We are a young robotics company supplying university labs that study walking and handling. They want a small two-legged humanoid robot to program themselves, and we need the first ones in their hands soon.

1. Volume: 40 robots a year. The first users' reports will change the design, so changes must stay cheap.
2. Size: no taller than 1.35 m with straight legs, for our van. It must walk through a 750 mm doorway with its arms hanging. No more than 40 kg, so that two people can lift it.
3. Legs: it walks on flat indoor floors and stands on one leg. Within its reach a foot can be set down anywhere and turned any way.
4. Arms: each hand grips and carries 0.5 kg at any angle. The elbow must be free to move aside while the hand stays put. It must reach things on the floor.
5. Power: two hours' mixed use per charge. The battery is changed without taking the robot's covers off. The supply stays under 60 V at all times, so that lab staff may work on it.
6. Safety: a stop button at the back cuts drive power. The robot may then sink down. Labs hang it from a gantry by a two-leg sling with snap hooks, which pulls from above, sometimes at a slant.
7. Falls will happen. Covers may be scuffed, but the frame, drives and computer should survive.
8. Senses: it sees what is ahead of it and the floor before its feet. It shows its state to bystanders and can speak.
9. Service: a lab technician can take a leg off and apart, and change a joint's drive, with hand tools.
10. Cost: a mid-priced research tool. Cost matters, but less than a robot that keeps working.

**Design reasoning**

A foot that can be placed and turned freely needs six axes. A hand whose elbow can move aside needs seven. With a claw on each hand that makes 28 driven axes, and mass becomes the main problem. I start from a 33 kg budget. Adding up the links as they take shape gives about 36 kg: torso 11.1, each leg 9.75, each arm 2.7. I use these estimates for the loads.

**What one leg must hold**

On one leg, the hip's roll axis carries the torso, both arms and the other leg: (16.5 kg × 0.09 m + 9.75 kg × 0.21 m) × 9.81 = 35 N m. In a one-legged crouch with the knee bent 60°, the knee stands about 0.134 m ahead of the weight: 33.5 × 9.81 × 0.134 = 44 N m. Bending at the hips until the torso is level, with both hands loaded, takes about 26 N m a hip.

An arm held straight out needs 0.5 × 9.81 × 0.542 = 2.7 N m for its load and about 5.3 N m for itself, if its centre of mass lies 0.2 m out.

One drive size cannot serve all of this. A drive for the knee is 116 mm across and the arm is 84; a drive that fits the arm peaks at 24 N m. I settle on three modules of one construction:

- Large, 116 × 62 mm, 40 N m rated and 130 peak: hip roll (held to 80), hip pitch, knee.
- Middle, 88 × 64 mm, 21 and 60 N m: hip yaw.
- Small, 56 × 49 mm, 8.4 and 24 N m: shoulder, arm twist, elbow, ankle.

Each has a bought frameless motor, a two-stage planetary set, a crossed roller bearing, two encoders and its own driver board. Ratios are 28, 25 and 36 to 1. A 100:1 reducer would let me use a smaller motor, but even with a quarter of the rotor's inertia a footfall would meet (100/28)² / 4 = 3 times as much at the knee. From the forearm down I buy 40 × 26 mm servos of 110 g, 1.8 N m rated. The wrist needs about 1.1 N m.

In every module, thermal pads of 5 W/m K carry the driver's heat across a 3 mm gap to the end shield. Without them, by estimate, the small drivers would cut back in 45 °C air before the arms and ankles could hold rated torque for long: air under the whole small board conducts only a twentieth as much as its two pads of 10 × 8 mm. The board's transistors lie against these. They pass a watt at 0.003 / (5 × 0.00016) = 3.75 K, so with the 2 W that I allow for a small driver it stands about 8 K over the shield.

**Hips and knees**

The hip's order is roll, yaw, pitch. The roll axis could pass through the yaw axis, 102 mm from the middle. I move it in to 90 mm, which saves about 3 N m on one leg.

A knee module on the knee's own axis would be simplest. But its motor, gears and bearing weigh 0.98 kg, and 262 mm down the thigh they add 0.067 kg m² to every swing. I put the module 25 mm under the hip axis and drive the shin through a crank, a link and a lever. Crank and lever are both 40 mm and stay parallel, so the knee has the module's full torque throughout.

The price is force in the link: 130 / 0.040 = 3.3 kN at best. At both ends of the 123° range the lever arm shrinks to 19 mm, and the force rises to 6.8 kN. A crank hung on the module alone would put all of that on one side, so a hardened journal carries it through to a needle bearing in the thigh frame. The link lies 21 mm from the module's bearing and 18 mm from the needles, which therefore take 6.8 × 21/39 = 3.7 kN of their 10.5 kN static rating. The crank's 12 mm pin sees 6.8 kN × 5 mm, about 200 MPa at its root, so crank and pin are one piece of 42CrMo4, with the pin hardened and ground.

**Ankles**

Driven directly, pitch alone would need an 88 mm module at the ankle, whose motor, gears and bearing weigh 0.65 kg. Instead two small modules lie across the shin and push the heel through rods. Together they pitch the foot, and against each other they roll it. As the robot stands they give at least 1.8 times one module's torque in pitch: 15 N m rated, 43 peak. With 347 N on the foot, the load can sit 44 mm from the axis continuously and 124 mm for moments. The toe is at 120 mm. With the mass only estimated, that is too close to show that it can stand on one forefoot even for a moment; the rods' gain with the heel raised has to be worked out. It cannot keep standing there.

**Torso, head and arms**

The doorway leads me to put the shoulder pitch modules inside the torso's upper corners, tilted 20°. The shoulder roll axes end up 474 mm apart. Between them, two 4 mm aluminium plates sandwich the battery, with computer and power board on their outer faces.

There is no waist or neck. With the torso level, the shoulders are at hip height, 595 mm on straight legs, and the arm reaches 574 mm below them, so the claws come to about 21 mm from the floor even before the knees bend. Two more drives would buy little. One depth camera looks through the chest, another down at the floor ahead of the feet. The head holds a display and a loudspeaker.

A printed head cannot carry the robot. Two aluminium posts stand on the frame inside it, each with an M6 lifting eye in a pocket of the crown, so a slanted sling pulls on metal. The posts also take a fall on the head, and ribs behind the shin pads pass a fall to the shin frames.

**Making forty**

Moulds would not pay at this volume, and would freeze shapes that will change. Covers are PA12, sintered from powder, with walls of 2.2 to 2.5 mm, and painted. Limb brackets and frames and the hip plate are milled from 7075, the other torso plates and blocks cut from 6061. Module housings are turned. Shafts, pins and sleeves are turned too.

**Power and leads**

Thirteen lithium cells in series reach 54.6 V when full. Braking current returns to the battery, and above 57 V a chopper burns it in a resistor. The pack holds 48 V × 10 Ah = 480 Wh. It slides out through a door in the left side; its four screws are reached through tubes in the back cover.

One lead with power and CAN runs from module to module down each limb. At six joints on each side of the robot it hangs as a free loop between two cable ties on printed saddles. The hip loops lie outside the covers.

**Assembly and service**

Modules are built and tested on the bench. Then come the pelvis, the legs from the hip down, the chest frame, electronics and harness, covers, head, and the arms from the shoulder down. Knee and ankle pins slide in and are clamped by a screw, and the lever's pin is held by set screws, so a leg comes apart without a press.

**Check against the brief**

- Volume and changes: met; no piece needs a mould.
- Height: met, 1,182 mm as it stands and 1,193 mm with straight legs.
- Doorway: met standing, about 640 mm of 750 over forearms and hands. That leaves 55 mm a side for sway in walking, to be tested.
- Mass: about 36 kg by estimate, over my budget but under 40; to be weighed.
- One leg: with the arms hanging, the hip's 35 N m is within its rated 40. A loaded arm held straight out on the free side takes it to about 44, which the drive can hold only for a while. The knee's 44 N m in a crouch is above rated and well below peak, so deep one-legged crouches must be short. How long the drives can hold either load has to be worked out. Walking is to be tested.
- Placing the foot: partly met. Six axes move it in every direction, but the hip turns it only 58° inward or outward. Is that enough for your users' studies? More would mean redrawing the hip and its cable loops. The controller must keep some pieces apart, such as the outer ankle crank and the thigh when the knee is folded.
- Hand load: about 8 N m against 8.4 rated with the arm straight out, so almost no margin for long holds; to be tested. The claw grips with 1.8 / 0.08 = 22.5 N, so a friction of 0.11 holds 0.5 kg, and bare PA12 has more. In 45 °C air a long hold isn't met yet: the pads keep the small drivers within about 8 K of their end shields, but how hot those get has to be measured.
- Elbow moved aside: met by the arm's seventh axis, within the joints' ranges.
- Floor reach: met in geometry; balance to be tested.
- Two hours: leaves 240 W on average; to be tested.
- Battery change: met; only the battery's own door comes off. The left arm hangs in the pack's way and must be held forward meanwhile.
- Under 60 V: 54.6 V when full; peaks in hard braking are to be tested. If a full pack refuses charge, the resistor takes only 60 / 4.7 = 12.8 A at the limit; the controller must hold the braking current under that, which isn't shown yet.
- Stop: two switches in series, each with its own contact of the button; to be proved on every robot. There are no brakes, so it sinks.
- Gantry: missed. Each eye is rated for 70 kg in a straight pull, nearly twice the robot's mass; slanted pulls are to be tested. But a rigid eye must not be pulled across its ring, as happens when the robot falls forward. Swivelling eyes must replace them, each rated to catch the whole robot from any side; their thread and pocket have to be worked out.
- Falls: to be tested.
- Senses, display and speech: fitted. The lower camera aims about 0.5 m ahead of the toes; whether its field of view reaches back to them has to be checked.
- Service: met for taking a leg apart and exchanging complete modules. Repairs inside a module are bench work.
- Cost: not costed. Prices and delivery times of motors, gear sets and milled frames have to be asked; until then it isn't known how soon the first robots can ship.

Weak spots remain. In 45 °C air the small modules' end shields may themselves get too hot for the arms and ankles to hold rated torque for long; the arm's hold has to be tested in that heat. Toe-down, the ankle module's bearing has a static safety of only 2.99/1.75 = 1.7. Footfalls are shocks, for which 2 to 3 is usual: it needs a stronger bearing or less peak torque in that pose. The arm's cable loops twist hard at the ends of their travel and need a life test.

The model that follows doesn't yet have the new eyes. They hold up its release: without them a hanging robot could drop. So does the arm's hold in 45 °C air until it is tested, because a loaded arm could sink.

design.py (build123d, millimetres) builds the pieces and their assembly, and ends with product, the parts list, where each made piece names the folder of its shop programs. Its other words: bodies: what moves as one, the first standing still; joins: how the copies of a body hold; joints: a tree, each at 0 in the pose drawn; loops: pins that close a linkage; couples: gears, screws, belts and cables; cables: drawn only; order: each copy with the way it comes from, and how far; show: about six seconds of the product at work; yearly: how many are made in a year; spec: the ratings, loads, sizes and flows of such a product; drives: what moves each axis; tools: tool points with their payload; balances: it walks, flies, swims or balances. Part 1 of 5:

FILE: design.py
"""A 1.18 m electric humanoid with 28 driven axes: six a leg, seven an arm and two claws.

It faces -y. Limbs are drawn for its left side (+x), each link about its own joint with x outward and z up the link.
"""

import math
from bisect import bisect
from collections import defaultdict
from contextlib import contextmanager
from dataclasses import dataclass
from functools import cache
from itertools import accumulate

from build123d import *


X, Y, Z = Vector(1, 0, 0), Vector(0, 1, 0), Vector(0, 0, 1)
CUT, KEEP = Mode.SUBTRACT, Mode.INTERSECT

# ---------------------------------------------------------------- skeleton and pose
HIP_X, HIP_ROLL_Z, HIP_Z = 102, 708, 584
HIP_ROLL_X = 90  # the roll axis passes inside the yaw axis, for a shorter lever on one leg
LEG_X = 128
THIGH, SHIN = 262, 275
ANKLE_Z, ANKLE_DROP = 58, 13  # the pitch axis over the floor, and the roll axis under it
THIGH_LEAN, HIP_SWING = 12, 105  # at 107 the thigh's cover meets the hip's
SHIN_LEAN = math.degrees(math.acos((HIP_Z - ANKLE_Z - THIGH * math.cos(math.radians(THIGH_LEAN))) / SHIN))
KNEE_BEND = THIGH_LEAN + SHIN_LEAN

SHOULDER_ROOT, SHOULDER_TILT = (184, 0, 992), 20
SHOULDER_OUT, SHOULDER_DROP = 52, 12  # the roll axis, along and under the pitch axis
TWIST_DROP, ELBOW_DROP, WRIST_DROP, CLAW_DROP = 103, 113, 162, 32
ELBOW_BEND, ELBOW_AHEAD = 3, 11  # its axis lies ahead of arm and forearm, so that it folds to 125 degrees
ARM_SPREAD = {1: 4.5, -1: 6.5}  # left, right
FOREARM_TURN = {1: 3, -1: 14}
WRIST_BEND = {1: 4, -1: 4}
HAND_TURN = {1: -82, -1: 0}

# ---------------------------------------------------------------- screws and fits
# Every screw that goes into metal has medium threadlocker.
PITCH = {2: 0.4, 2.5: 0.45, 3: 0.5, 4: 0.7, 5: 0.8, 6: 1}
CLEARANCE = {2: 2.4, 2.5: 2.9, 3: 3.4, 4: 4.5, 5: 5.5, 6: 6.6}
COARSE_CLEARANCE = {3: 3.6}  # ISO 273, for screws that lie far apart in a printed cover
SOCKET_HEAD = {2: 3.8, 2.5: 4.5, 3: 5.5, 4: 7, 5: 8.5, 6: 10}  # ISO 4762
BUTTON_HEAD = {3: 5.7, 4: 7.6, 5: 9.5, 6: 10.5}  # ISO 7380
SUNK_HEAD = 2.24  # ISO 10642, times the thread
STOCK_LENGTHS = (4, 5, 6, 8, 10, 12, 14, 16, 20, 25, 30)
TAPPING_D, TAPPING_LENGTH, TAPPING_PILOT, TAPPING_FLOOR = 2.2, 9.5, 1.7, 3
TAPPING_CLEARANCE, TAPPING_RECESS = 2.5, 4.7  # for its shank and its head
TIE_BOSS, TIE_SPIGOT = 7.6, (4.6, 1.5)
SLIP, PIN_PLAY, BOND, PRINT_PLAY = 0.04, 0.02, 0.05, 0.4  # on the diameter
BEARING_PRESS, ROTOR_PRESS, SUN_PRESS, NEEDLE_PRESS = 0.01, 0.008, 0.03, 0.03
ROLLER_PRESS = (0.005, 0.002)  # outer and inner ring of a slim crossed roller bearing, which follow their seats; bracket and flange clamp them
LEAD_IN, CLAMP_GAP = 0.4, 0.2  # a clamp plate bears on its bearing ring alone, and stands so far off what it is screwed to
WASHER_T = {"Knee": 2, "Ankle": 1.5, "Wide": 1.2, "Plain": 0.8}
SEAM_GROOVE = (0.6, 0.5)  # width and depth
RIM_LAND = 0.8  # where a printed wall is cut at a slant, it ends so thick
TIE_TRAVEL = 1  # the holes of a tie that lies far from its fellow are slots, so much longer than wide
SLEEVE_PLAY = 0.06  # at each end of the knee's sleeve


# ---------------------------------------------------------------- joint modules
@dataclass(frozen=True)
class Drive:
    """A joint module. z = 0 is the face that bears on its bracket; the output looks toward +z."""

    name: str
    od: float
    length: float
    ring: float  # thickness of the bracket round the output
    screw: float  # thread of the mounting screws
    mount_r: float
    out_screw: float
    out_r: float
    pilot: float
    flange_d: float
    nose_d: float  # what enters the bracket's recess
    proud: float
    rated: float
    peak: float
    speed: float
    bolts: int = 6
    dowel: float = 0
    teeth: tuple = ()  # of the gear set: module, ring, first sun, second sun
    bore: float = 0  # of the crossed roller bearing, whose outside is the nose
    bearing_width: float = 0
    shoulder_d: float = 0  # what bears on its outer ring ends here, clear of the inner ring
    static_load: float = 0  # its rating, in kN
    gear_length: float = 0
    shank: float = 0  # on which the first sun gear is cut
    rotor_bearings: tuple = ()  # front and rear; the sun gear passes through the front one
    stator: tuple = ()  # outside, bore, length of the stack
    poles: int = 0
    hub_d: float = 0
    hub_holes: tuple = ()  # diameter, and radius of their circle
    shield_windows: tuple = ()  # likewise
    cover_screw: float = 0
    board: tuple = ()  # diameter, thickness, radius of its screws
    leads: tuple = ()  # the board's holes for the phase leads: diameter, x and y of the middle one, pitch
    sensor_leads: tuple = ()  # x and y of its first hole for the winding's thermistor
    lead_way: tuple = ()  # a phase lead's diameter, how far it bends outward from the board, and how far it runs straight
    sensor_way: tuple = ()  # the end shield's hole for the thermistor's leads: diameter, x and y; and the y at which they leave the winding
    grams: tuple = ()  # stator, rotor, gear set, its sun gear, output bearing

    ratio = property(lambda d: round((1 + d.teeth[1] / d.teeth[2]) * (1 + d.teeth[1] / d.teeth[3])))
    face = property(lambda d: d.ring + 1)  # the output flange's face
    bearing_z = property(lambda d: d.proud - d.bearing_width)
    gear_z = property(lambda d: d.bearing_z - d.gear_length)
    web = property(lambda d: BALL_BEARINGS[d.rotor_bearings[0]][2] + 1)
    web_z = property(lambda d: d.gear_z - d.web)
    stack_z = property(lambda d: d.web_z + WINDING_RELIEF - WINDING_GAP - END_TURNS)  # the shoulder that the stator's stack stops on
    shield_z = property(lambda d: d.stack_z - d.stator[2] - END_TURNS - WINDING_GAP)
    rear_z = property(lambda d: d.shield_z - d.web)
    nose_z = property(lambda d: d.gear_z - 0.5)  # the rotor shaft's front, on which the sun gear stops
    hub_z = property(lambda d: (d.stack_z + 1, d.stack_z - d.stator[2] - 0.5))
    sun_pin = property(lambda d: (d.shank / 2 - 1, d.hub_d / 2 - SUN_PIN_R - 1))  # diameter and length
    rear_bearing_z = property(lambda d: d.rear_z + WHEEL_SHOULDER + 0.3)
    rim_z = property(lambda d: d.rear_z + 2.5)  # where the housing ends
    cover_z = property(lambda d: d.rear_z + 1)
    board_z = property(lambda d: d.rear_z - BOARD_POST)
    cover_r = property(lambda d: (d.od + d.stator[0]) / 4 - 0.25)
    cover_bore = property(lambda d: d.stator[0] - 1)
    thread = property(lambda d: d.bearing_width + CARRIER_SHOULDER)  # depth of the output's tapped holes


# bore, outside, width, inner ring's outside
BALL_BEARINGS = {"6700": (10, 15, 4, 11.3), "6800": (10, 19, 5, 12.9), "6803": (17, 26, 5, 19.9), "F6900": (10, 22, 6, 13.9)}
BEARING_FLANGE, BEARING_FLANGE_D = 1.5, 25
BOARD_POST, BOARD_SCREW, SPINDLE_D, SPIGOT = 3, 8, 2.5, 2.5
DOWEL_TRAVEL = 0.2  # each way, of the output's dowel in the carrier's radial slot
END_TURNS, WINDING_GAP, WINDING_RELIEF, STACK_SHOULDER = 3, 0.5, 2, 1
FIRST_STAGE, CARRIER_SHOULDER = 4, 1  # the second stage's teeth have the rest of the gear set's length
POLE_WHEEL_D, POLE_WHEEL_RIM, ROTOR_SENSOR_R = 20, 3, 12.2  # the rotor's sensor stands beside the rim, in 50 to 60 mT
WHEEL_SHOULDER, WHEEL_END, WHEEL_BACK, WHEEL_LIP = 3.2, -1.1, -0.1, -2.4  # the pole wheel's seat and its rim, from the end shield's back
WHEEL_SEAT_D, WHEEL_FLAT, WHEEL_HUB_D, WHEEL_RECESS = 8, (3.6, 3), 11, (23, 0.7)  # the flat: from the axis, and its length
SHIELD_BOSS, SHAFT_BORE, SUN_PIN_R = 2, 5.8, 2  # the sun gear's pins reach in to this radius
ENCODER_MAGNET, MAGNET_CUP, SPINDLE_END = (4, 2), (5.2, 4), 1  # the cup: its outside, and its length on the spindle
SENSOR_LEAD_D, SENSOR_LEAD_PITCH = 0.4, 2.8
LEAD_BEND, LEAD_WINDOW, GUIDE_WALL, GUIDE_FLOOR = 6.5, 2.3, 0.9, 1.3  # of a phase lead's way; under its groove the end shield keeps a floor
GAP_PAD, GAP_PAD_X = (8, 26), 23
SMALL_GAP_PAD, SMALL_GAP_PAD_SPOT = (10, 8), (-1, 16)  # between the end shield's posts and windows, and again at -y
COVER_FLOOR, COVER_EAR = 1.2, 3
SHIELD_PLAY = {"Small": 0.05, "Middle": 0.1, "Large": 0.12}  # of the end shield's spigot, on the diameter
PLUG_WINDOW = {"Small": (19, 11), "Middle": (36, 11), "Large": (36, 11)}  # width, and where it begins from the axis
PLUG_PITCH = 17.2  # of the large board's two power plugs

SMALL = Drive("Small", 56, 49, 5, 3, 24.5, 3, 11.5, 12, 34, 41, 1.5, rated=8.4, peak=24, speed=840, dowel=2, teeth=(0.4, 90, 18, 18), bore=30, bearing_width=5,
              shoulder_d=37, static_load=2.99, gear_length=13, shank=6, rotor_bearings=("6700", "6700"), stator=(45, 26, 8.5), poles=14, hub_d=18, shield_windows=(7, 16),
              cover_screw=2, board=(43, 1.2, 18.5), leads=(0.9, 12, 3.9, 7.8), sensor_leads=(6.5, 17.5), lead_way=(1.4, 42, 0), sensor_way=(4.5, 7.6, 16.6, 16.3),
              grams=(68, 14, 72, 3.6, 21))
MIDDLE = Drive("Middle", 88, 64, 6, 4, 39, 4, 19, 16, 53, 70, 2, rated=21, peak=60, speed=570, dowel=3, teeth=(0.6, 96, 24, 24), bore=45, bearing_width=10,
               shoulder_d=61.5, static_load=11.3, gear_length=15, shank=8, rotor_bearings=("6803", "6800"), stator=(74, 46, 11.5), poles=28, hub_d=38, hub_holes=(6.5, 14),
               shield_windows=(16, 24), cover_screw=3, board=(70, 1.6, 31), lead_way=(2.1, 90, 0), sensor_way=(7, 7.4, 27, 27), grams=(200, 45, 250, 11.7, 150))
LARGE = Drive("Large", 116, 62, 7, 4, 53, 5, 30, 20, 85, 96, 2, rated=40, peak=130, speed=690, dowel=4, teeth=(0.8, 108, 18, 36), bore=80, bearing_width=8,
              shoulder_d=90.5, static_load=15.5, gear_length=15, shank=8, rotor_bearings=("6803", "6800"), stator=(102, 66, 11.5), poles=28, hub_d=58, hub_holes=(13, 19),
              shield_windows=(23, 32), cover_screw=3, board=(70, 1.6, 31), leads=(1.7, 14.4, 5.6, 12), sensor_leads=(6, 27), lead_way=(2.1, 90, 9), sensor_way=(14, 7.4, 31.5, 36),
              grams=(350, 75, 440, 11.7, 110))
SERVO = Drive("Wrist", 40, 26, 4, 3, 16, 2.5, 8, 9, 22, 24, 1, rated=1.8, peak=4.5, speed=300, bolts=4, bearing_width=3, shoulder_d=23)
SERVO_BORE, SERVO_SOCKET = 7, (4, 1)  # the counterbore at each screw of its output and its back
ARM_SPEED, HIP_ROLL_PEAK = 480, 80  # the controller holds the arms' modules to this speed, and the hip roll's to this torque
RING_R = SMALL.od / 2 + 0.8  # of a bracket round a small module

# ---------------------------------------------------------------- torso
WALL, THIN_WALL = 2.5, 2.2
TORSO_SECTION = (151, 98, 70, 520)  # half width, half depth, corner radius, radius of the front
TORSO_BOTTOM, TORSO_TOP = 662, 1041
TORSO_TOP_R, APRON_R, ROOT_BLEND, ROOT_D = 14, 24, 42, 94
HIP_ARCH = [(200, 767, 0), (130, 767, 22), (121, 700, 200), (112, 660, 22), (40, 650, 0), (40, 600, 0), (200, 600, 0)]
COVER_WIDTH = 379  # the lips under the shoulder roots end here, for the printer's room
CHEST_SCREWS = [(154, 978), (80, 847)]
APRON_SCREW, BACK_SCREW = (44, 678), (76, 793)
CHEST_WINDOW, CHEST_WINDOW_Z, CHEST_RECESS = (141, 25), 1010, (4, 0.8)
LENS_X, LENS_D = (-25, -5, 10, 25), 7
BELLY_CAMERA, BELLY_ANGLE = (70, 12, 14), 52
HEAD_SECTION = (143, 92, 58, 270)
HEAD_BOTTOM, HEAD_TOP = 1045, 1182
VISOR, VISOR_Z, GLAZING = (214, 109, 26), 1106, 2
HEAD_NOTCH_Z, HEAD_NOTCH_D, HEAD_LID = 1064, 16, 3.5
EYE_POCKET, EYE_POCKET_FLOOR, HEAD_SOCKET = (34, 52, 10), 4, 8  # in the crown, round each lifting eye, and under it round the post

# frame and equipment
FRAME_Y, FRAME_T = 30, 4
SHELF_Z, SHELF_T, SHELF_X = 778, 10, 105
DECK_Z, DECK_T, DECK_X, FRAME_TOP_X = 1024, 8, 134, 124
PELVIS_X, PELVIS_FRONT, PELVIS_BOTTOM, PELVIS_WALL = 22, -56, 681, 9
HIP_PLATE_Y, HIP_PLATE_T, HIP_CABLE_WAY, HIP_CABLE_WAY_D = 57, 10, (34, 756), 18
HIP_COVER_R, HIP_COVER_BACK = 62, 134
SEAT_U, SEAT_T, SEAT_SCREW_V = -3, 10, 19
HIP_PLATE_SCREWS = [(x, z) for x in (-14, 14) for z in (704, 730, 756)]
SHELF_SCREWS = [(x, y) for x in (-13, 13) for y in (-18, 18)]
SHELF_EDGE_X, DECK_EDGE_X = (-92, -35, 35, 92), (-110, -95, -20, 20, 95, 110)
BELLY_BAR_T, BELLY_BAR_SCREWS = 4, [(-12, 704), (12, 704)]
RACK_X, RACK_Z = 62, (806, 884, 962)
BATTERY, BATTERY_SCREWS = (230, 56, 112), [(x, z) for x in (-92, 92) for z in (808, 884)]
BATTERY_SOCKET, BATTERY_GRIP = (12, 878), (0, 836)  # on its left end, as y and z
DOOR, DOOR_SCREWS, DOOR_GAP = (-29, 33, 785, 903), [(-12, 802), (-12, 886)], 0.4
RESISTOR, RESISTOR_X, RESISTOR_SCREW = (50, 29, 16), 84, (20, 10.7)
CAMERA_SCREW = (53, 1008)
EYE_X, EYE_SHANK, EYE_COLLAR = 122, 13, 17
HEAD_POST, HEAD_POST_WINDOW, HEAD_POST_SCREW_Y, HEAD_SCREW_Y = (18, 50, 118), (34, 74, 8), 19, 18
STANDOFF = 8
POWER_BOARD = (134, 88, 1.6)
POWER_PLUGS = {"battery": (-59, 0), "converter": (24, 34), "stop button": (2, 38), "power button": (-12, -24), "charging socket": (12, -24), "buses": (61, 0),
               "brake resistor": (-22, 36), "left leg": (-46, -31), "right leg": (46, -31), "left arm": (-48, 31), "right arm": (48, 31)}
DISPLAY, DISPLAY_Y, DISPLAY_SCREW = (150, 88, 6), -58, (80, 30)
FAN, FAN_X, FAN_Z, FAN_Y, FAN_PITCH, FAN_SCREW = (50, 10), 48, 992, 85, 40, (2.9, 16)
STOP_Z, SOCKET_Z, SOCKET_X, PANEL_Y = 925, 792, 26, 94
IMU = (30, 30, 12)

# ---------------------------------------------------------------- legs
YAW_MOUNT_Z, HIP_FOOT_T, HIP_COLLAR = -33, 11, (100, 11)  # from the roll axis
YAW_COVER_R, YAW_COVER_BOTTOM, YAW_COVER_TOP = 52, -45, 48
YAW_SKIRT_ENDS = {-1: 14, 1: 23.5}  # beside the bracket, on the inner and the outer side
YAW_WINDOW = 40  # both power plugs come straight out through it
YOKE_T, YOKE_GUSSET, YOKE_GUSSET_R, YOKE_BLEND = 7, (17, 32, 12), 63, 3  # from and to y, and depth; where they begin from the pitch axis
PITCH_MOUNT_X = -12  # from the yaw axis
DRUM_D, DRUM_LENGTH, DRUM_LID = 122, 70, 4
THIGH_GAP, THIGH_PLATE_T, KNEE_MOTOR_DROP = 12, 7, 25
THIGH_SCREWS = [(0, 46), (3, -95), (3, -130), (3, -165), (3, -198)]
THIGH_DOWELS = [(3, -107), (3, -186)]
KNEE_CRANK, KNEE_LEVER_ANGLE, LINK_T, LINK_PIN, LINK_EYE = 40, 28.5, 9, 12, 11
LINK_JOURNAL, CLEVIS_PLAY = LINK_PIN - 0.025, 0.015  # f7, for a wrapped bush that closes to 12.00 in its eye
NEEDLE_BEARING, NEEDLE_BOSS_D = (22, 28, 10), 36  # HK2210 of ISO 3245: bore, outside and width
JOURNAL_BORE, JOURNAL_SEAT, JOURNAL_FLANGE, JOURNAL_PRESS = 13, 32, (44, 2.5), 0.04
GROUND_ROOT, GROUND_LEAD_IN = 1, (0.25, 1)  # of the crank's pin and journal
CLEVIS_IN, CLEVIS_OUT, SET_SCREW = 5, 11, (3, 5)
CLEVIS_THROAT, CLEVIS_THROAT_R = 26, 3.5  # under the knee's axis
KNEE_BEARING, KNEE_RING, KNEE_BALL = (15, 26, 12), 9, 22  # GE15 of ISO 12240-1: bore, outside and width; the outer ring's width; the sphere
KNEE_FACE, KNEE_CAP_D, KNEE_SPACER_D = 24.5, 28, 20
# down the link, inner side, outer side, back, front, fullness
THIGH_ROWS = [(-65, -27, 66, -65, 65, 4.5), (25, -27, 66, -66, 67, 4.5), (70, -28, 62, -61, 64, 4), (125, -35, 57, -49, 57, 3.6),
              (205, -37, 54, -42, 53, 3.6), (300, -38, 54, -38, 38, 3.6)]
THIGH_PANEL_X, THIGH_HORN_X, THIGH_INNER_X, KNEE_CAP_X = 84.5, 66, -47, 58
THIGH_SEAM, SEAM_GAP = [(-60, -64), (-22, -64), (-26, -208), (-2, -210), (-2, -320), (-60, -320)], 0.5  # round the inner cover
THIGH_NOTCH, THIGH_NOTCH_X, THIGH_PAD_R, THIGH_PAD_RIM = 47, 10, 60, (5, 0.8)
THIGH_COVER_LANDS = {-1: ((-50.5, -60), (-50, -100)), 1: ((48, -60), (45.5, -90))}  # its slanted edges are trimmed along these lines, as y and z
THIGH_COVER_SCREW, COVER_SCREW_SINK = (-16, -238), 1
KNEE_ARCH, KNEE_ARCH_TOP = 61, 44
THIGH_POSTS = [(1, 14, -128), (1, 14, -190), (-1, 14, -148), (-1, 14, -205)]  # side, from the seam, along the link
THIGH_TIES, THIGH_SPLIT = [(42, 45), (46, -165)], 1
UPPER_ANKLE_MOTOR, LOWER_ANKLE_MOTOR = (3, 0, -78), (-24, -9, -156)
ANKLE_CRANK, ANKLE_CRANK_T = 40, 6  # at peak torque a rod takes 600 to 800 N, and the module's bearing 1.3 to 1.75 kN
LONG_ROD, SHORT_ROD = 218, 139  # from ball to ball
ROD_END_REACH, ROD_END_BALL, ROD_END_THREAD, LOCK_NUT = 30, 16, 12, 3.2  # M6, reach and thread as ISO 12240-4; the ball is wider, for 30 degrees of tilt
HEEL_BALL = (52, 50)
ANKLE_PITCH_GAIN, ANKLE_ROLL_GAIN = (1.8, 0.8), (1.6, 0.75)  # torque and speed that both rods give at least as it stands, over one module's
FORK_IN, FORK_OUT, FORK_R, FORK_PLAY = 17, 21.5, 15, 0.3
FORK_THROAT, FORK_THROAT_R = 30, 6  # over the ankle's axis
SHIN_ROWS = [(42, -34, 34, -25, 36, 3.5), (58, -35, 35, -35, 38, 3.5), (78, -36, 36, -38, 40, 3.5), (156, -36.5, 36.5, -32, 47, 3.9),
             (186, -35, 35, -28, 45, 3.8), (222, -27, 27, -20, 24, 4.5)]
SHIN_PAD, SHIN_PAD_Z, SHIN_PAD_Y = (34, 166), -114, -50
SHIN_CAP_X, SHIN_CAP_D = 38, 60
CABLE_WAY, CABLE_WAY_D = (-4.5, -117), 13  # between the ankle modules
SHIN_POSTS = [(1, -17, -116), (-1, -17, -116), (-1, 8, -118)]
FORK_POSTS = [(1, -17.5, -200), (-1, -17.5, -200), (-1, 11.5, -205)]
SHIN_TIES, SHIN_RIBS = [(-28.5, -46)], (-12, 4)
SOLE_T, FOOT_PLATE_T, ANKLE_BASE_T = 4, 6, 8
FOOT_OUTLINE = [(39, -120, 18), (48, -82, 40), (37, 10, 200), (37, 78, 26)]  # one side, from the toe
# along the foot, half width, height of the ridge, of the rim
TOE_ROWS = [(-120, 29, 21, 19), (-114, 38, 23, 20), (-100, 44, 28, 20), (-82, 47, 35, 20), (-56, 44, 46, 20), (-30, 41, 56, 20), (-10, 39, 50, 20), (14, 37, 30, 19)]
ANKLE_SCREWS = [(0, -9), (-7, 7), (7, 7), (0, 46)]
TOE_SCREWS, TOE_RIB = [(-26, -96), (26, -96), (0, -52)], (14, 2)

# ---------------------------------------------------------------- arms
ARM_R, BALL_R, ARM_INWARD = 42, 41, 10
UPPER_ARM_ROWS = [(-42, -42, 42, -42, 42, 3.6), (30, -42, 42, -42, 42, 3.4), (80, -42, 42, -42, 42, 2.1), (102.5, -42, 42, -42, 42, 2)]
ROLL_MOUNT_Y, ELBOW_MOUNT_X, WRIST_MOUNT_X = -23, 24, 28
CHEEK_T, FOOT_T = 7, 6
UPPER_CHEEK_T, UPPER_CHEEK_WIDTHS = 8, (44, 28)  # a tee, wide on the side of the modules
FORK_RIB, FORK_HAUNCH = 6, (18, -24)
SHOULDER_PAD, SHOULDER_PAD_Z, SHOULDER_PAD_Y = (29, 52), -14, -46
SHOULDER_PAD_SCREW = (16.5, -25)
SHOULDER_HORN_Z = -20
ARM_ROWS = [(0.5, -42, 42, -42, 42, 2), (9, -42, 43, -42, 42, 2.1), (20, -43, 52, -41, 41, 2.3), (32, -44, 55, -39, 39, 2.8), (54, -45, 55, -34, 34, 4), (80, -45, 55, -28, 32, 5),
            (138, -45, 55, ELBOW_AHEAD - 25, ELBOW_AHEAD + 25, 5)]
ELBOW_WINDOW, ELBOW_R = (64, 40), 32
ARM_POSTS = [(8, -36), (8, -80)]
ARM_NECK_SCREW_Z = -9
FOREARM_SEAM, FOREARM_NECK_D = 34, 58
FOREARM_ROWS = [(35, -29, 29, -29, 29, 2), (41, -31, 31, -30, 30, 2.2), (49, -38, 38, -32, 32, 3.2), (62, -42, 42, -33, 33, 5), (120, -43, 43, -31, 31, 6),
                (188, -43, 43, -26, 26, 6)]
FOREARM_POSTS = [(8, -84), (8, -118)]
FOREARM_COVER_X, FOREARM_COVER_Y = -37.5, -13  # the seam of the inner cover, and its screws
WRIST_R, WRIST_WIDTH, WRIST_NECK_D, WRIST_WINDOW = 29, 64, 54, (66, 30)
HAND_MOUNT_Z = -47
PALM_R, JAW_R, JAW_WIDTH, JAW_TIP_WIDTH, JAW_LENGTH = 24.5, 26, 62, 38, 100
JAW_HEEL_Z = -13  # its back ends here in a land
JAW_SCREW, JAW_SCREW_SINK = (13, -37), 2
JAW_BOSS, JAW_RIB = (25, 3), (14, -30, 9)  # the cap on its hub, and the circle in which the rib from it ends
HAND_HUB_T, HAND_SLEEVE, HAND_SLEEVE_HOLE = 5, (2.6, 6.5, 1), 4.3  # the sleeve's bore, and its flange
FUSE_HOLDER, FUSE_HOLDER_Z = (8, 14, 30), -96
PAD_T = 2


# ---------------------------------------------------------------- where the service loops are tied
@dataclass(frozen=True)
class Hold:
    """A cable tie that draws a lead onto a printed saddle, in the frame of its link."""

    lead: float
    at: tuple  # the lead's centre
    along: tuple
    down: tuple  # toward the saddle's foot
    depth: float  # of that foot, from the lead's centre

    seat = property(lambda h: Plane(h.at, x_dir=Vector(h.along).cross(Vector(h.down)).cross(Vector(h.along)), z_dir=h.along))


LEG_LEAD, ARM_LEAD = 6, 4
CABLE_TIE, CABLE_TIE_HEAD, CABLE_TIE_PLAY = (2.5, 1), (4.4, 3.4), 0.4  # the band's width and thickness; the head's width and height
SADDLE_LENGTH, SADDLE_BRIDGE = 8, 2
SEAT_NOTCH, SEAT_NOTCH_R, SEAT_NOTCH_ANGLE = (11, 3.5), 30, 35  # behind the bottom, in the sector that the shoulder's bracket never sweeps
SHOULDER_BUSH_WALL, SHOULDER_BUSH_TOP = 1.2, 33.5
SHOULDER_LEAD_ROOM, SHOULDER_LEAD_LAND_Z = (78, 5), -9
DRUM_SLOT, THIGH_SLOT = (14, 44), (10, 30, -36, -122)

HIP_BUSH_HOLD = Hold(LEG_LEAD, (0, 0, 4), (0, 0, 1), (0, -1, 0), 8.3)
ROLL_LOOP_HOLD = Hold(LEG_LEAD, (-25, -30, 51), (6, 9, 2), (3, 4, -9), 10)
YAW_LOOP_HOLD = Hold(LEG_LEAD, (-60, -11, 8), (-1, -7, -7), (1, 0, 0), 12)
DRUM_TOP_HOLD = Hold(LEG_LEAD, (-41, 35, 58), (-5, 8, -5), (0, -3, -5), 9)
DRUM_BACK_HOLD = Hold(LEG_LEAD, (-63, 72, -18), (5, 6, -7), (2, -7, -4), 30)
THIGH_HOLD = Hold(LEG_LEAD, (-34, 42, -96), (1, 4, 10), (1, 0, 0), 9.5)
SHOULDER_BUSH_HOLD = Hold(ARM_LEAD, (-6, 0, -37), (10, 0, 9), (0, 0, 1), 12)
SHOULDER_HOLD = Hold(ARM_LEAD, (24, 23, 8), (1, 0, 1), (0, 1, 0), 9)
UPPER_ARM_HOLD = Hold(ARM_LEAD, (-32, 9, -93), (4, -1, -20), (-4, 1, 0), 10)
ARM_HOLD = Hold(ARM_LEAD, (-36, 7, -78), (-3, 3, -10), (-1, 0, 0), 12)
ELBOW_HOLD = Hold(ARM_LEAD, (-1, 27.5, -17), (-9, 8, 1), (0, 1, 0), 13)
FOREARM_HOLD = Hold(ARM_LEAD, (-18, 23, -96), (0, 0, 1), (0, 1, 0), 10)


# ================================================================ sketches and features
def plane(origin, out, x=None):
    """A work plane that looks along out."""
    return Plane(origin, x_dir=x or (Y if abs(Vector(out).X) > 0.9 else X), z_dir=out)


def polar(r, angle, about=(0, 0)):
    return about[0] + r * math.cos(math.radians(angle)), about[1] + r * math.sin(math.radians(angle))


def bolt_circle(seat, r, count, z=0, start=None):
    first = 180 / count if start is None else start
    return [seat.from_local_coords((*polar(r, first + 360 * k / count), z)) for k in range(count)]


def both_sides(*spots):
    return [(side * x, *rest) for x, *rest in spots for side in (-1, 1)]


def belt(*wheels):
    """The outline that runs anticlockwise round circles (x, y, r); a negative r is a hollow."""
    normals = [math.atan2(b[1] - a[1], b[0] - a[0]) - math.acos((a[2] - b[2]) / math.dist(a[:2], b[:2])) for a, b in zip(wheels, wheels[1:] + wheels[:1])]
    touch = lambda wheel, angle: Vector(wheel[0] + wheel[2] * math.cos(angle), wheel[1] + wheel[2] * math.sin(angle))
    edges = []
    for k, wheel in enumerate(wheels):
        before, after = normals[k - 1], normals[k]
        if (touch(wheel, before) - touch(wheel, after)).length > 1e-5:
            edges.append(Edge.make_tangent_arc(touch(wheel, before), (-math.sin(before), math.cos(before)), touch(wheel, after)))
        edges.append(Edge.make_line(touch(wheel, after), touch(wheels[(k + 1) % len(wheels)], after)))
    return Face(Wire(edges))


def outline(*corners):
    """A polygon through corners (x, y), or (x, y, radius)."""
    if sum(a[0] * b[1] - a[1] * b[0] for a, b in zip(corners, corners[1:] + corners[:1])) < 0:
        corners = corners[::-1]
    wheels = []
    for k, (x, y, *radius) in enumerate(corners):
        here, r = Vector(x, y), radius[0] if radius else 0
        back, ahead = ((Vector(*c[:2]) - here).normalized() for c in (corners[k - 1], corners[(k + 1) % len(corners)]))
        centre = here + (back + ahead) * (r / abs(ahead.cross(back).Z)) if r else here
        wheels.append((centre.X, centre.Y, math.copysign(r, ahead.cross(back).Z)))
    return belt(*wheels)


def symmetric(*half):
    return outline(*half, *[(-x, *rest) for x, *rest in half[::-1]])


def panel(x0, x1, y0, y1, r=0):
    return outline((x0, y0, r), (x1, y0, r), (x1, y1, r), (x0, y1, r))


def disc(d, x=0, y=0):
    return Face(Wire.make_circle(d / 2, Plane((x, y, 0))))


def oblong(width, height, x=0, y=0):
    r = min(width, height) / 2
    dx, dy = width / 2 - r, height / 2 - r
    return belt((x - dx, y - dy, r), (x + dx, y + dy, r))


def tab(r, neck, reach, aside=0):
    """A disc about the origin that narrows or widens to a neck of that width at y = reach."""
    way = math.copysign(1, reach)
    return belt((0, 0, r), (aside + way * neck / 2, reach, 0), (aside - way * neck / 2, reach, 0))


def blended(radius, *sketches):
    """Sketches as one, with its inside corners rounded for the mill."""
    whole = sketches[0].fuse(*sketches[1:]).clean().faces()[0]
    corners = [v for v in whole.vertices() if all(v.distance_to(own) > 0.01 for sketch in sketches for own in sketch.vertices())]
    return whole.fillet_2d(radius, corners)


def oval(a, b, r, crown):
    """Flat sides at +-a, a front and a back of radius crown at +-b, and corners of radius r."""
    side = math.sqrt((crown - r) ** 2 - (a - r) ** 2) - (crown - b)
    x = (a - r) * crown / (crown - r)
    y = math.sqrt(crown**2 - x**2) - (crown - b)
    edges = []
    for s in (1, -1):
        edges += [Edge.make_line((s * a, -s * side), (s * a, s * side)), Edge.make_tangent_arc((s * a, s * side), (0, s), (s * x, s * y)),
                  Edge.make_three_point_arc((s * x, s * y), (0, s * b), (-s * x, s * y)), Edge.make_tangent_arc((-s * a, s * side), (0, s), (-s * x, s * y))]
    return Face(Wire(edges))


def sketched(sketch, across, at):
    """The sketch laid across "x" (as y, z), "y" (as x, z), "z" or a plane, and the way in which at is measured."""
    if across == "y":
        return Plane.XZ.offset(-at) * sketch, Y
    work = Plane.YZ if across == "x" else Plane.XY if across == "z" else across
    return work.offset(at) * sketch, work.z_dir


def slab(sketch, across, start, end, mode=Mode.ADD):
    face, way = sketched(sketch, across, start)
    extrude(face, end - start, dir=way, mode=mode)


def taper(across, *sections, mode=Mode.ADD):
    loft([sketched(sketch, across, at)[0] for sketch, at in sections], mode=mode)


def cushion(sketch, across, start, end, edge, top=None, mode=Mode.ADD):
    """An extrusion, or a taper to another sketch, whose far edge is rounded."""
    face, way = sketched(sketch, across, start)
    solid = Solid.make_loft([face.wire(), sketched(top, across, end)[0].wire()], True) if top else Solid.extrude(face, way * (end - start))
    far = solid.faces().sort_by(Axis((0, 0, 0), way * (end - start)))[-1]
    add(solid.fillet(edge, far.edges()), mode=mode)


def lathe_profile(*corners):
    """A section through (r, z), or (r, z, chamfer)."""
    points = []
    for k, (r, z, *edge) in enumerate(corners):
        here = Vector(r, z)
        near = [here + (Vector(*c[:2]) - here).normalized() * edge[0] for c in (corners[k - 1], corners[(k + 1) % len(corners)])] if edge else [here]
        points += [(p.X, p.Y) for p in near]
    return outline(*points)


def spin(sketch, seat=Plane.XY, mode=Mode.ADD):
    revolve(Plane(seat.origin, x_dir=seat.x_dir, z_dir=-seat.y_dir) * sketch, Axis(seat.origin, seat.z_dir), mode=mode)


def pegs(d, spots, out, start, end, mode=Mode.ADD):
    """Cylinders at each spot, from start to end along out."""
    if spots:
        add([Solid.make_cylinder(d / 2, abs(end - start), plane(Vector(p) + out * min(start, end), out)) for p in spots], mode=mode)


def drilled(d, spots, out, depth):
    pegs(d, spots, out, -depth, 0, CUT)


def bored(profile, spots, out):
    tool = Solid.revolve(Plane.XZ * outline(*profile), 360, Axis.Z)
    add([plane(p, out) * tool for p in spots], mode=CUT)


def blind(d, drill, spots, out, depth, floor):
    """Drilled to the floor, and tapped or reamed to the depth."""
    bored([(0, 0), (d / 2, 0), (d / 2, -depth), (drill / 2, -depth), (drill / 2, -floor), (0, -floor - 0.3 * drill)], spots, out)


def tapped(size, spots, out, depth):
    blind(size, size - PITCH[size], spots, out, depth, depth + 2 * PITCH[size])


def countersunk(size, spots, out, depth):
    head, shank = SUNK_HEAD * size / 2, CLEARANCE[size] / 2
    bored([(0, 0), (head, 0), (shank, shank - head), (shank, -depth), (0, -depth)], spots, out)


def led_in(d, spots, out, depth):
    """Bores with a chamfered mouth."""
    bored([(0, 0), (d / 2 + LEAD_IN, 0), (d / 2, -LEAD_IN), (d / 2, -depth), (0, -depth)], spots, out)


def bracket_ring(d, seat, pocket=0, lead=True, play=SLIP):
    """Where a module is screwed on: a recess for its nose, whose floor clamps the bearing's outer ring, its bolt circle and its dowel."""
    out, centre = seat.z_dir, [seat.origin]
    pegs(d.shoulder_d, centre, out, 0, d.ring, CUT)
    (led_in if lead else drilled)(d.nose_d + play, centre, -out, d.proud)
    if pocket:
        pegs(d.od + 1, centre, out, -pocket, 0, CUT)
    countersunk(d.screw, bolt_circle(seat, d.mount_r, d.bolts, d.ring), out, d.ring)
    if d.dowel:
        drilled(d.dowel + 0.02, bolt_circle(seat, d.mount_r, 1, d.ring, 0), out, d.ring)


def bracket_foot(d, seat, thickness, sunk=True, pilot_depth=0):
    """Where a link is screwed onto a module's output: pilot hole, bolt circle and dowel. The seat is the flange's face."""
    out, screws = seat.z_dir, bolt_circle(seat, d.out_r, d.bolts, thickness)
    led_in(d.pilot, [seat.origin], -out, pilot_depth or thickness)
    if sunk:
        countersunk(d.out_screw, screws, out, thickness)
    else:
        drilled(CLEARANCE[d.out_screw], screws, out, thickness)
    if d.dowel:
        drilled(d.dowel + 0.02, bolt_circle(seat, d.out_r, 1, thickness, 0), out, thickness)


def knuckle(r, start, end, neck, length, edge, behind=0):
    """A barrel about x that flows into a round neck below it, which may lie behind its axis."""
    flare = [(neck / 2, 4 - r - 0.35 * behind, 10 - 0.6 * behind), (1.6 * r + behind, -0.2 * r - 0.7 * behind)]
    with BuildPart() as body:
        slab(tab(r, neck + 2, -length - 5, behind), "x", start, end)
        fillet([e for e in body.edges() if e.bounding_box().size.X < 0.01 and e.center().Z > -length], edge)
        spin(outline((0, -length), (neck / 2, -length), *flare, (flare[1][0], r + 1), (0, r + 1)), plane((0, behind, 0), Z), KEEP)
    return body.part


def tie_band(lead, play=0):
    """The way of a cable tie round its lead and under the saddle's bridge."""
    r, under = lead / 2, lead / 2 + SADDLE_BRIDGE
    around = lambda grow: belt((0, 0, r + grow), (under, -r, grow), (under, r, grow))
    return Face(around(CABLE_TIE[1] + play).wire(), [around(0).wire()])


def saddle(hold, mode=Mode.ADD):
    """Added to a cover it stands outside; taken out of the cover's room, inside."""
    r = hold.lead / 2
    slab(panel(r, hold.depth, -r, r), hold.seat, -SADDLE_LENGTH / 2, SADDLE_LENGTH / 2, mode)


def tie_tunnel(hold):
    reach = CABLE_TIE[0] / 2 + CABLE_TIE_PLAY
    slab(tie_band(hold.lead, CABLE_TIE_PLAY), hold.seat, -reach, reach, CUT)


def mirrored(part):
    with BuildPart() as twin:
        add(mirror(part, Plane.YZ, mode=Mode.PRIVATE))
    return twin.part


# ================================================================ sculpted covers
LIMB = Plane((0, 0, 0), x_dir=-Z, z_dir=-Y)


def section(x, y0, y1, z0, z1, n):
    """A superellipse across the limb: n is 2 for an ellipse and 6 for a rounded box."""
    y, half, mid, edges = (y0 + y1) / 2, (y1 - y0) / 2, (z0 + z1) / 2, []
    for high in (z1 - mid, z0 - mid):
        turns = [k * math.pi / 400 for k in range(401)]
        rise = [abs(math.sin(t)) ** (2 / n) if 0 < k < 400 else 0 for k, t in enumerate(turns)]
        fine = [Vector(x, y + half * math.copysign(abs(math.cos(t)) ** (2 / n), math.cos(t)), mid + high * r) for t, r in zip(turns, rise)]
        run = [0, *accumulate((b - a).length for a, b in zip(fine, fine[1:]))]
        spots = [(bisect(run, s := run[-1] * k / 12) - 1, s) for k in range(1, 12)]
        points = [fine[0], *(fine[i] + (fine[i + 1] - fine[i]) * ((s - run[i]) / (run[i + 1] - run[i])) for i, s in spots), fine[-1]]
        ways = [Vector(0, 0, way * high).normalized() * (run[-1] / 12) for way in (1, -1)]
        edges.append(Edge.make_spline(points, ways, parameters=list(range(13)), scale=False))
    return Wire(edges)


def barrel_rows(row, depth, tuck):
    """Rows that close an end as a barrel about the joint's axis, with its corners tucked in."""
    x, y0, y1, z0, z1, n = row
    mid = (z0 + z1) / 2
    return [(x + depth * (1 - math.sqrt(1 - f * f)), y0 + tuck * (1 - f) ** 2, y1 - tuck * (1 - f) ** 2, mid + (z0 - mid) * f, mid + (z1 - mid) * f, n)
            for f in (0.12, 0.2, 0.3, 0.4, 0.5, 0.6, 0.7, 0.8, 0.87, 0.93, 0.97, 0.99, 1)]


def even(rows):
    """Rows at even steps, on curves that pass through the given ones without overshoot."""
    steps = [math.hypot(b[0] - a[0], max(abs(v - u) for u, v in zip(a[1:5], b[1:5]))) for a, b in zip(rows, rows[1:])]
    rates = [[(v - u) / h for u, v in zip(a, b)] for a, b, h in zip(rows, rows[1:], steps)]
    slopes = [rates[0], *([2 * p * q / (p + q) if p * q > 0 else 0 for p, q in zip(a, b)] for a, b in zip(rates, rates[1:])), rates[-1]]
    out, count = [], max(round(sum(steps) / 15), 26)
    for i in range(count):
        s, k = i * sum(steps) / (count - 1), 0
        while k < len(steps) - 1 and s > steps[k]:
            s, k = s - steps[k], k + 1
        t, h = s / steps[k], steps[k]
        out.append([(1 + 2 * t) * (1 - t) ** 2 * a + t * (1 - t) ** 2 * h * p + t * t * (3 - 2 * t) * b + t * t * (t - 1) * h * q
                    for a, b, p, q in zip(rows[k], rows[k + 1], slopes[k], slopes[k + 1])])
    return out


def limb(rows, wall=0, top=0, bottom=0, tuck=0):
    """A smooth body down through rows; top and bottom are the radii of barrel ends. With a wall: the room inside, which runs out of an open end."""
    if wall:
        near = [(rows[max(k - 1, 0)], rows[min(k + 1, len(rows) - 1)]) for k in range(len(rows))]
        rows = [(r[0], *(r[i] + wall * math.hypot(1, (b[i] - a[i]) / (b[0] - a[0])) * (1 if i % 2 else -1) for i in range(1, 5)), r[5]) for r, (a, b) in zip(rows, near)]
    for way, radius in ((1, top), (-1, bottom)):
        first, *rest = rows[::way]
        first = (first[0] + way * (wall if radius else -bool(wall)), *first[1:])
        rows = ((barrel_rows(first, way * (radius - wall), tuck) if radius else [first]) + rest)[::way]
    return Solid.make_loft([LIMB * section(*row) for row in even(rows)])


POST_FLOOR, REACH = 3, 90


def post_bosses(posts, size):
    """Taken out of a cover's room, these stand as bosses on the frame. A post is a point on the frame and the way out."""
    for spot, out in posts:
        pegs(SOCKET_HEAD[size] + 3.6, [spot], out, 0, REACH, CUT)


def post_holes(posts, size, clearance=CLEARANCE):
    for spot, out in posts:
        shank, head = clearance[size] / 2, SOCKET_HEAD[size] / 2 + 0.3
        bored([(0, 0), (shank, 0), (shank, POST_FLOOR), (head, POST_FLOOR), (head, REACH), (0, REACH)], [spot], out)


def tie_bosses(ties):
    pegs(TIE_BOSS, across(ties, 0), Y, -REACH, REACH, CUT)


def tapping_holes(spots, out):
    """For tapping screws that draw one cover onto another; a spot is where the two meet."""
    pilot, shank, head = TAPPING_PILOT / 2, TAPPING_CLEARANCE / 2, TAPPING_RECESS / 2
    depth = TAPPING_LENGTH - TAPPING_FLOOR + 1
    bored([(0, -depth), (pilot, -depth), (pilot, 0), (shank, 0), (shank, TAPPING_FLOOR), (head, TAPPING_FLOOR), (head, REACH), (0, REACH)], spots, out)


def tie_holes(ties, out=Y, seam=0):
    tapping_holes(across(ties, seam), out)


def tie_pilot(tie, side, seam):
    """A spigot on the back half (1) of a cover, which locates it in a socket of the front half (-1)."""
    d, length = TIE_SPIGOT
    if side > 0:
        pegs(d, across([tie], seam), Y, -length, 0)
        drilled(TAPPING_CLEARANCE, across([tie], seam), Y, length)
    else:
        drilled(d + PRINT_PLAY, across([tie], seam), Y, length + 0.3)


def tie_slot(tie, width, travel=TIE_TRAVEL):
    return oblong(width, width + travel, *tie)


def far_tie_pilot(tie, side, seam):
    """A second spigot only keeps the halves from turning: its socket and its screw's hole are slots along the limb, for the scatter of two long prints."""
    d, length = TIE_SPIGOT
    if side > 0:
        slab(tie_slot(tie, d), "y", seam - length, seam)
        slab(tie_slot(tie, TAPPING_CLEARANCE), "y", seam - length, TAPPING_FLOOR, CUT)
        slab(tie_slot(tie, TAPPING_RECESS), "y", TAPPING_FLOOR, REACH, CUT)
    else:
        slab(tie_slot(tie, d + PRINT_PLAY, 2 * TIE_TRAVEL), "y", seam - length - 0.3, seam, CUT)

def rim_land(body, cut, zone, outside=False):
    """Takes the feather edge off a wall that is cut at a slant: inside, along the cover's room, or outside, along its body.
    The cut is a plane that looks away from the cover, and the zone a sketch on it."""
    sheet = cut.offset(-RIM_LAND) * zone
    for face in (sheet - body if outside else body & sheet).faces():
        extrude(face, 2 * RIM_LAND, dir=cut.z_dir, both=True, mode=CUT)


def half(shell, side, seam=0):
    """The front (-1) or back (1) half of a cover."""
    with BuildPart() as cover:
        add(shell)
        slab(panel(-400, 400, -400, 1300), "y", seam, seam - side * 200, CUT)
    return cover.part


# ================================================================ joint modules
def cover_spots(d, z):
    return bolt_circle(Plane.XY, d.cover_r, 4, z)


def rim_spots(d, seat):
    """Two threads in the rear cover, for the shell that hides the module."""
    return bolt_circle(seat, d.cover_r, 2, -d.length)


def board_spots(d, z):
    return bolt_circle(Plane.XY, d.board[2], 3, z, 0)


def ring_gear_bore(d):
    """Gears are drawn at their pitch circles."""
    return d.teeth[0] * d.teeth[1]


def ring_gear_pegs(d):
    """They key the ring gear to the housing's web."""
    return bolt_circle(Plane.XY, (ring_gear_bore(d) + d.cover_screw) / 2 + 0.05, 3, d.gear_z)


def sun_pin_seats(d):
    """Two pins cross the rotor shaft's hub into the sun gear's shank, under the magnet ring; each seat is a pin's inner end."""
    return [plane((side * SUN_PIN_R, 0, d.stack_z - d.stator[2] / 2), X * side) for side in (-1, 1)]


def sun_pin_holes(d):
    for seat in sun_pin_seats(d):
        pegs(d.sun_pin[0] + PIN_PLAY, [seat.origin], seat.z_dir, 0, d.hub_d / 2, CUT)


def board_size(d):
    """The middle module has the large one's driver board."""
    return SMALL if d is SMALL else LARGE


def lead_spots(d):
    """The board's holes for the phase leads, as the end shield has them: the board faces away from it."""
    _, x, y, pitch = board_size(d).leads
    return [(x, k * pitch - y) for k in (-1, 0, 1)]


def lead_stops(d):
    """A phase lead's way from its solder hole, as points and directions: it bends outward, runs in the end shield, and bends into the end turns."""
    _, bend, run = d.lead_way
    slant = math.degrees(math.asin(2 * math.sin(math.radians(bend)) - (d.shield_z + WINDING_GAP - d.board_z) / LEAD_BEND))
    first = polar(LEAD_BEND, 180 - bend, (LEAD_BEND, d.board_z))
    second = polar(run, 90 - bend, first)
    last = polar(LEAD_BEND, -slant, polar(LEAD_BEND, 180 - bend, second))
    stops = [((0, d.board_z), 0), (first, bend), *[(second, bend)] * bool(run), (last, slant)]
    return [(Vector(x, 0, z), Z.rotate(Axis.Y, angle)) for (x, z), angle in stops]


def lead_comb(d, play, end, mode=Mode.ADD):
    """The lead guide's shape: a bar that runs through the end shield to the board, and a finger for each lead that lies in the shield's front."""
    r, spots, floor = (d.lead_way[0] + PRINT_PLAY + play) / 2 + GUIDE_WALL, lead_spots(d), d.rear_z + GUIDE_FLOOR
    slab(belt((*spots[0], r), (*spots[-1], r)), "z", d.shield_z, end, mode)
    for x, y in spots:
        slab(belt((x, y, r), (x + LEAD_WINDOW, y, r)), "z", d.shield_z, end, mode)
        slab(belt((x, y, r), (x + lead_stops(d)[-1][0].X, y, r)), "z", d.shield_z, floor, mode)


def winding_relief(d):
    """The groove in the housing's web for the stator's end turns, as a section."""
    return panel(d.stator[1] / 2, d.stator[0] / 2 - STACK_SHOULDER, d.web_z, d.web_z + WINDING_RELIEF)


def housing(d):
    """Output bearing and ring gear go in from the front, rotor bearing and stator from behind."""
    r, nose, stator, face = d.od / 2, (d.nose_d - ROLLER_PRESS[0]) / 2, (d.stator[0] + BOND) / 2, -CLAMP_GAP
    seat, shoulder = (BALL_BEARINGS[d.rotor_bearings[0]][1] - BEARING_PRESS) / 2, d.stator[0] / 2 - STACK_SHOULDER
    waist, front, rear = d.stator[0] / 2 + 2, -2 * d.screw - 4, d.rim_z + 2 * d.cover_screw + 3  # it is thick only where screws go in
    flank = 1.5 * (r - waist)
    with BuildPart() as part:
        spin(lathe_profile((r, rear), (waist, rear + flank), (waist, front - flank), (r, front), (r, face, LEAD_IN), (nose, face, LEAD_IN), (nose, d.gear_z), (seat - 1, d.gear_z),
                           (seat - 1, d.gear_z - 1), (seat, d.gear_z - 1), (seat, d.web_z, 0.3), (shoulder, d.web_z), (shoulder, d.stack_z), (stator, d.stack_z),
                           (stator, d.rim_z, LEAD_IN), (r, d.rim_z, LEAD_IN)))
        spin(winding_relief(d), mode=CUT)
        tapped(d.screw, bolt_circle(Plane.XY, d.mount_r, d.bolts, face), Z, 2 * d.screw + 1)
        blind(d.dowel - BEARING_PRESS, d.dowel - 0.2, [(d.mount_r, 0, face)], Z, d.ring, d.ring + 0.8)
        drilled(d.cover_screw + 0.1, ring_gear_pegs(d), Z, d.web)
        tapped(d.cover_screw, cover_spots(d, d.rim_z), -Z, 2 * d.cover_screw + 1)
    return part.part


def rotor_shaft(d):
    """The sun gear's shank is pressed into its hub, and runs free under the front bearing. Behind the rear bearing the pole wheel has a shoulder and a flat."""
    (near, near_step), (far, far_step) = [((BALL_BEARINGS[name][0] + ROTOR_PRESS) / 2, BALL_BEARINGS[name][3] / 2 - 0.1) for name in d.rotor_bearings]
    hub, seat, relief, stub, hollow = (d.hub_d - BOND) / 2, (d.shank - SUN_PRESS) / 2, d.shank / 2 + 0.2, WHEEL_SEAT_D / 2, SHAFT_BORE / 2
    (front, rear), shoulder, end, (flat, flat_length) = d.hub_z, d.rear_z + WHEEL_SHOULDER, d.rear_z + WHEEL_END, WHEEL_FLAT
    with BuildPart() as part:
        spin(lathe_profile((relief, d.nose_z), (near, d.nose_z, 0.3), (near, d.web_z), (near_step, d.web_z), (near_step, front), (hub + 1, front), (hub + 1, front - 1),
                           (hub, front - 1), (hub, rear, LEAD_IN), (far_step, rear), (far_step, rear - 0.5), (far, rear - 0.5), (far, shoulder, 0.2), (stub, shoulder),
                           (stub, end, 0.3), (hollow, end), (hollow, rear - 0.5), (seat, rear), (seat, front), (relief, front + 0.5)))
        slab(panel(flat, 10, -10, 10), "z", end, end + flat_length + 0.3, CUT)
        sun_pin_holes(d)
        if d.hub_holes:
            drilled(d.hub_holes[0], bolt_circle(Plane.XY, d.hub_holes[1], 4, front), Z, front - rear)
    return part.part


def end_shield(d):
    """Carries the rear rotor bearing in a boss, the guide for the phase leads and, on three posts, the driver board."""
    r, spigot, step = d.od / 2, (d.stator[0] + BOND - SHIELD_PLAY[d.name]) / 2, (d.cover_bore - 0.1) / 2
    seat, shoulder = (BALL_BEARINGS[d.rotor_bearings[1]][1] + SLIP) / 2, d.rear_bearing_z - 0.2  # the bearing finds its place, and is bonded there
    top, recess, floor = d.shield_z + SHIELD_BOSS, WHEEL_RECESS[0] / 2, d.rear_z + WHEEL_RECESS[1]
    (window, window_r), (sensor_hole, x, y, _) = d.shield_windows, d.sensor_way
    with BuildPart() as part:
        spin(lathe_profile((seat, top, 0.3), (seat + 1.8, top), (seat + 1.8, d.shield_z), (spigot, d.shield_z, LEAD_IN), (spigot, d.rim_z), (r, d.rim_z), (r, d.cover_z),
                           (step, d.cover_z), (step, d.rear_z), (recess, d.rear_z), (recess, floor), (seat - 1, floor), (seat - 1, shoulder), (seat, shoulder)))
        pegs(d.cover_screw + 3, board_spots(d, d.rear_z), -Z, 0, BOARD_POST)
        drilled(d.cover_screw, board_spots(d, d.board_z), -Z, BOARD_POST + d.web)
        drilled(CLEARANCE[d.cover_screw], cover_spots(d, d.cover_z), -Z, d.rim_z - d.cover_z)
        drilled(window, bolt_circle(Plane.XY, window_r, 3, d.rear_z)[:2], -Z, d.web)
        drilled(sensor_hole, [(x, -y, d.rear_z)], -Z, d.web)
        lead_comb(d, PRINT_PLAY, d.rear_z, CUT)
    return part.part


def lead_guide(d):
    """Takes each phase lead from the end turns to its solder hole in a channel of its own, away from shield, rotor and pole wheel."""
    stops = lead_stops(d)
    end, out = stops[-1]
    stretches = [Edge.make_line(a, b) if u == v else Edge.make_tangent_arc(a, u, b) for (a, u), (b, v) in zip(stops, stops[1:])]
    way = Wire([*stretches, Edge.make_line(end, end + out * 2)])
    channel = Solid.sweep(Plane.XY.offset(d.board_z) * disc(d.lead_way[0] + PRINT_PLAY), way)
    with BuildPart() as part:
        lead_comb(d, 0, d.board_z + 0.5)
        add([Pos(*spot) * channel for spot in lead_spots(d)], mode=CUT)
        slab(disc(POLE_WHEEL_D + 1.6), "z", d.board_z, d.rear_z + WHEEL_RECESS[1], CUT)
    return part.part


def rear_cover(d):
    """A cup over the driver board, with reliefs for its screws and a window to all its sockets, on both its sides."""
    r, inside, floor = d.od / 2, d.cover_bore / 2, COVER_FLOOR - d.length
    relief, (window, start) = SOCKET_HEAD[d.cover_screw] + 0.7, PLUG_WINDOW[d.name]
    with BuildPart() as part:
        spin(lathe_profile((0, -d.length), (r, -d.length, 0.8), (r, d.cover_z), (inside, d.cover_z, LEAD_IN), (inside, floor), (0, floor)))
        for spot in cover_spots(d, 0):
            slab(belt((spot.X, spot.Y, relief / 2), (1.3 * spot.X, 1.3 * spot.Y, relief / 2)), "z", -d.length, d.cover_z - COVER_EAR, CUT)
        slab(panel(-r - 5, -start, -window / 2, window / 2, 2.5), "z", -d.length, d.rear_z - 1, CUT)
        drilled(CLEARANCE[d.cover_screw], cover_spots(d, d.cover_z), Z, COVER_EAR)
        drilled(d.cover_screw, rim_spots(d, Plane.XY), -Z, d.length + d.cover_z)
    return part.part


def output_flange(d):
    """Clamps the output bearing's inner ring onto the planet carrier."""
    r, pilot = d.flange_d / 2, (d.pilot - SLIP) / 2
    with BuildPart() as part:
        spin(lathe_profile((0, d.face + SPIGOT), (pilot, d.face + SPIGOT, LEAD_IN), (pilot, d.face), (r, d.face, LEAD_IN), (r, d.proud), (pilot, d.proud),
                           (pilot, d.proud - SPIGOT, LEAD_IN), (0, d.proud - SPIGOT)))
        drilled(CLEARANCE[d.out_screw], bolt_circle(Plane.XY, d.out_r, d.bolts, d.face), Z, d.face - d.proud)
        drilled(d.dowel - BEARING_PRESS, [(d.out_r, 0, d.face)], Z, d.face - d.proud)
    return part.part


def sensor_lead_spots(d):
    x, y = d.sensor_leads
    return [(x + k * SENSOR_LEAD_PITCH, y) for k in (0, 1)]


def driver_board(d):
    lead, x, y, pitch = d.leads
    with BuildPart() as part:
        slab(disc(d.board[0]), "z", 0, d.board[1])
        drilled(d.cover_screw + 0.2, board_spots(d, 0), -Z, d.board[1])
        drilled(lead, [(x, y + k * pitch, 0) for k in (-1, 0, 1)], -Z, d.board[1])
        drilled(SENSOR_LEAD_D, level(sensor_lead_spots(d), 0), -Z, d.board[1])
    return part.part


def sleeve(inside, outside, start, end):
    with BuildPart() as part:
        spin(panel(inside / 2, outside / 2, start, end))
    return part.part


def stator(d):
    """The stack, and its end turns on both sides."""
    outside, bore, stack = d.stator
    with BuildPart() as part:
        spin(panel(bore / 2, outside / 2, d.stack_z - stack, d.stack_z))
        spin(panel(bore / 2 + WINDING_GAP, outside / 2 - STACK_SHOULDER - WINDING_GAP, d.stack_z - stack - END_TURNS, d.stack_z + END_TURNS, 1))
    return part.part


def rotor(d):
    return sleeve(d.hub_d, d.stator[1] - 0.8, d.stack_z - d.stator[2], d.stack_z)


def sun_d(d):
    return d.teeth[0] * d.teeth[2]


def sun_gear(d):
    """Cut on a hollow steel shank, through which the encoder's spindle runs. The shank is left soft, and is reamed for its pins together with the rotor shaft."""
    hollow, shank, r, tip, end = SPINDLE_D / 2 + 0.25, d.shank / 2, sun_d(d) / 2, d.gear_z + FIRST_STAGE, d.hub_z[1] + 0.5
    with BuildPart() as part:
        spin(lathe_profile((hollow, tip), (r, tip), (r, d.nose_z), (shank, d.nose_z), (shank, end, 0.3), (hollow, end)))
        sun_pin_holes(d)
    return part.part


def ring_gear(d):
    """Its front is the shoulder of the output bearing's outer ring."""
    with BuildPart() as part:
        add(sleeve(ring_gear_bore(d), d.nose_d - BOND, d.gear_z, d.bearing_z))
        drilled(d.shoulder_d, [(0, 0, d.bearing_z)], Z, CARRIER_SHOULDER)
        pegs(d.cover_screw, ring_gear_pegs(d), -Z, 0, d.web - WINDING_RELIEF - 0.5)
    return part.part


def carrier(d):
    """The gear set's output, and the spindle that takes its angle back to the board."""
    r, cage, face = (d.bore + ROLLER_PRESS[1]) / 2, d.bearing_z - CARRIER_SHOULDER, d.proud - CLAMP_GAP
    with BuildPart() as part:
        spin(lathe_profile((0, d.proud - SPIGOT - 0.5), (d.pilot / 2, d.proud - SPIGOT - 0.5), (d.pilot / 2, face), (r, face, 0.3), (r, d.bearing_z), (r + 2, d.bearing_z),
                           (r + 2, cage), (SPINDLE_D / 2, cage), (SPINDLE_D / 2, d.rear_z + SPINDLE_END), (0, d.rear_z + SPINDLE_END)))
        pegs((ring_gear_bore(d) - sun_d(d)) / 2 - 0.6, bolt_circle(Plane.XY, (ring_gear_bore(d) + sun_d(d)) / 4, 3, 0, 0), Z, d.gear_z + 0.5, cage)
        drilled(d.out_screw, bolt_circle(Plane.XY, d.out_r, d.bolts, d.proud), Z, d.thread)
        slot = d.dowel + PIN_PLAY  # the pilot centres the flange, and the dowel only clocks it
        slab(oblong(slot + 2 * DOWEL_TRAVEL, slot, d.out_r), "z", d.proud - d.thread, d.proud, CUT)
    return part.part


def roller_ring(d, outer):
    """One ring of the sealed crossed roller bearing."""
    race = (d.bore + d.nose_d) / 2
    return sleeve(*((race + 0.05, d.nose_d) if outer else (d.bore, race - 0.05)), d.bearing_z, d.proud)


def ball_ring(name, outer):
    """One ring of a sealed ball bearing; a flange is at the top."""
    bore, outside, width, race = BALL_BEARINGS[name]
    with BuildPart() as part:
        spin(panel(race / 2 + 0.03, outside / 2, 0, width) if outer else panel(bore / 2, race / 2, 0, width))
        if outer and name.startswith("F"):
            spin(panel(outside / 2, BEARING_FLANGE_D / 2, width - BEARING_FLANGE, width))
    return part.part


def make_pole_wheel():
    """An aluminium cup with 14 poles round its rim. Their field dies out before the output's sensor, which looks into the cup. z = 0 is the end shield's back."""
    bore, hub, r, (flat, flat_length) = (WHEEL_SEAT_D + PIN_PLAY) / 2, WHEEL_HUB_D / 2, POLE_WHEEL_D / 2, WHEEL_FLAT
    with BuildPart() as part:
        spin(lathe_profile((bore, WHEEL_SHOULDER, 0.25), (hub, WHEEL_SHOULDER), (hub, WHEEL_BACK), (r, WHEEL_BACK), (r, WHEEL_LIP), (r - POLE_WHEEL_RIM, WHEEL_LIP),
                           (r - POLE_WHEEL_RIM, WHEEL_END), (bore, WHEEL_END)))
        slab(panel(flat + PIN_PLAY, bore + 0.2, -2.5, 2.5), "z", WHEEL_END, WHEEL_END + flat_length)
    return part.part
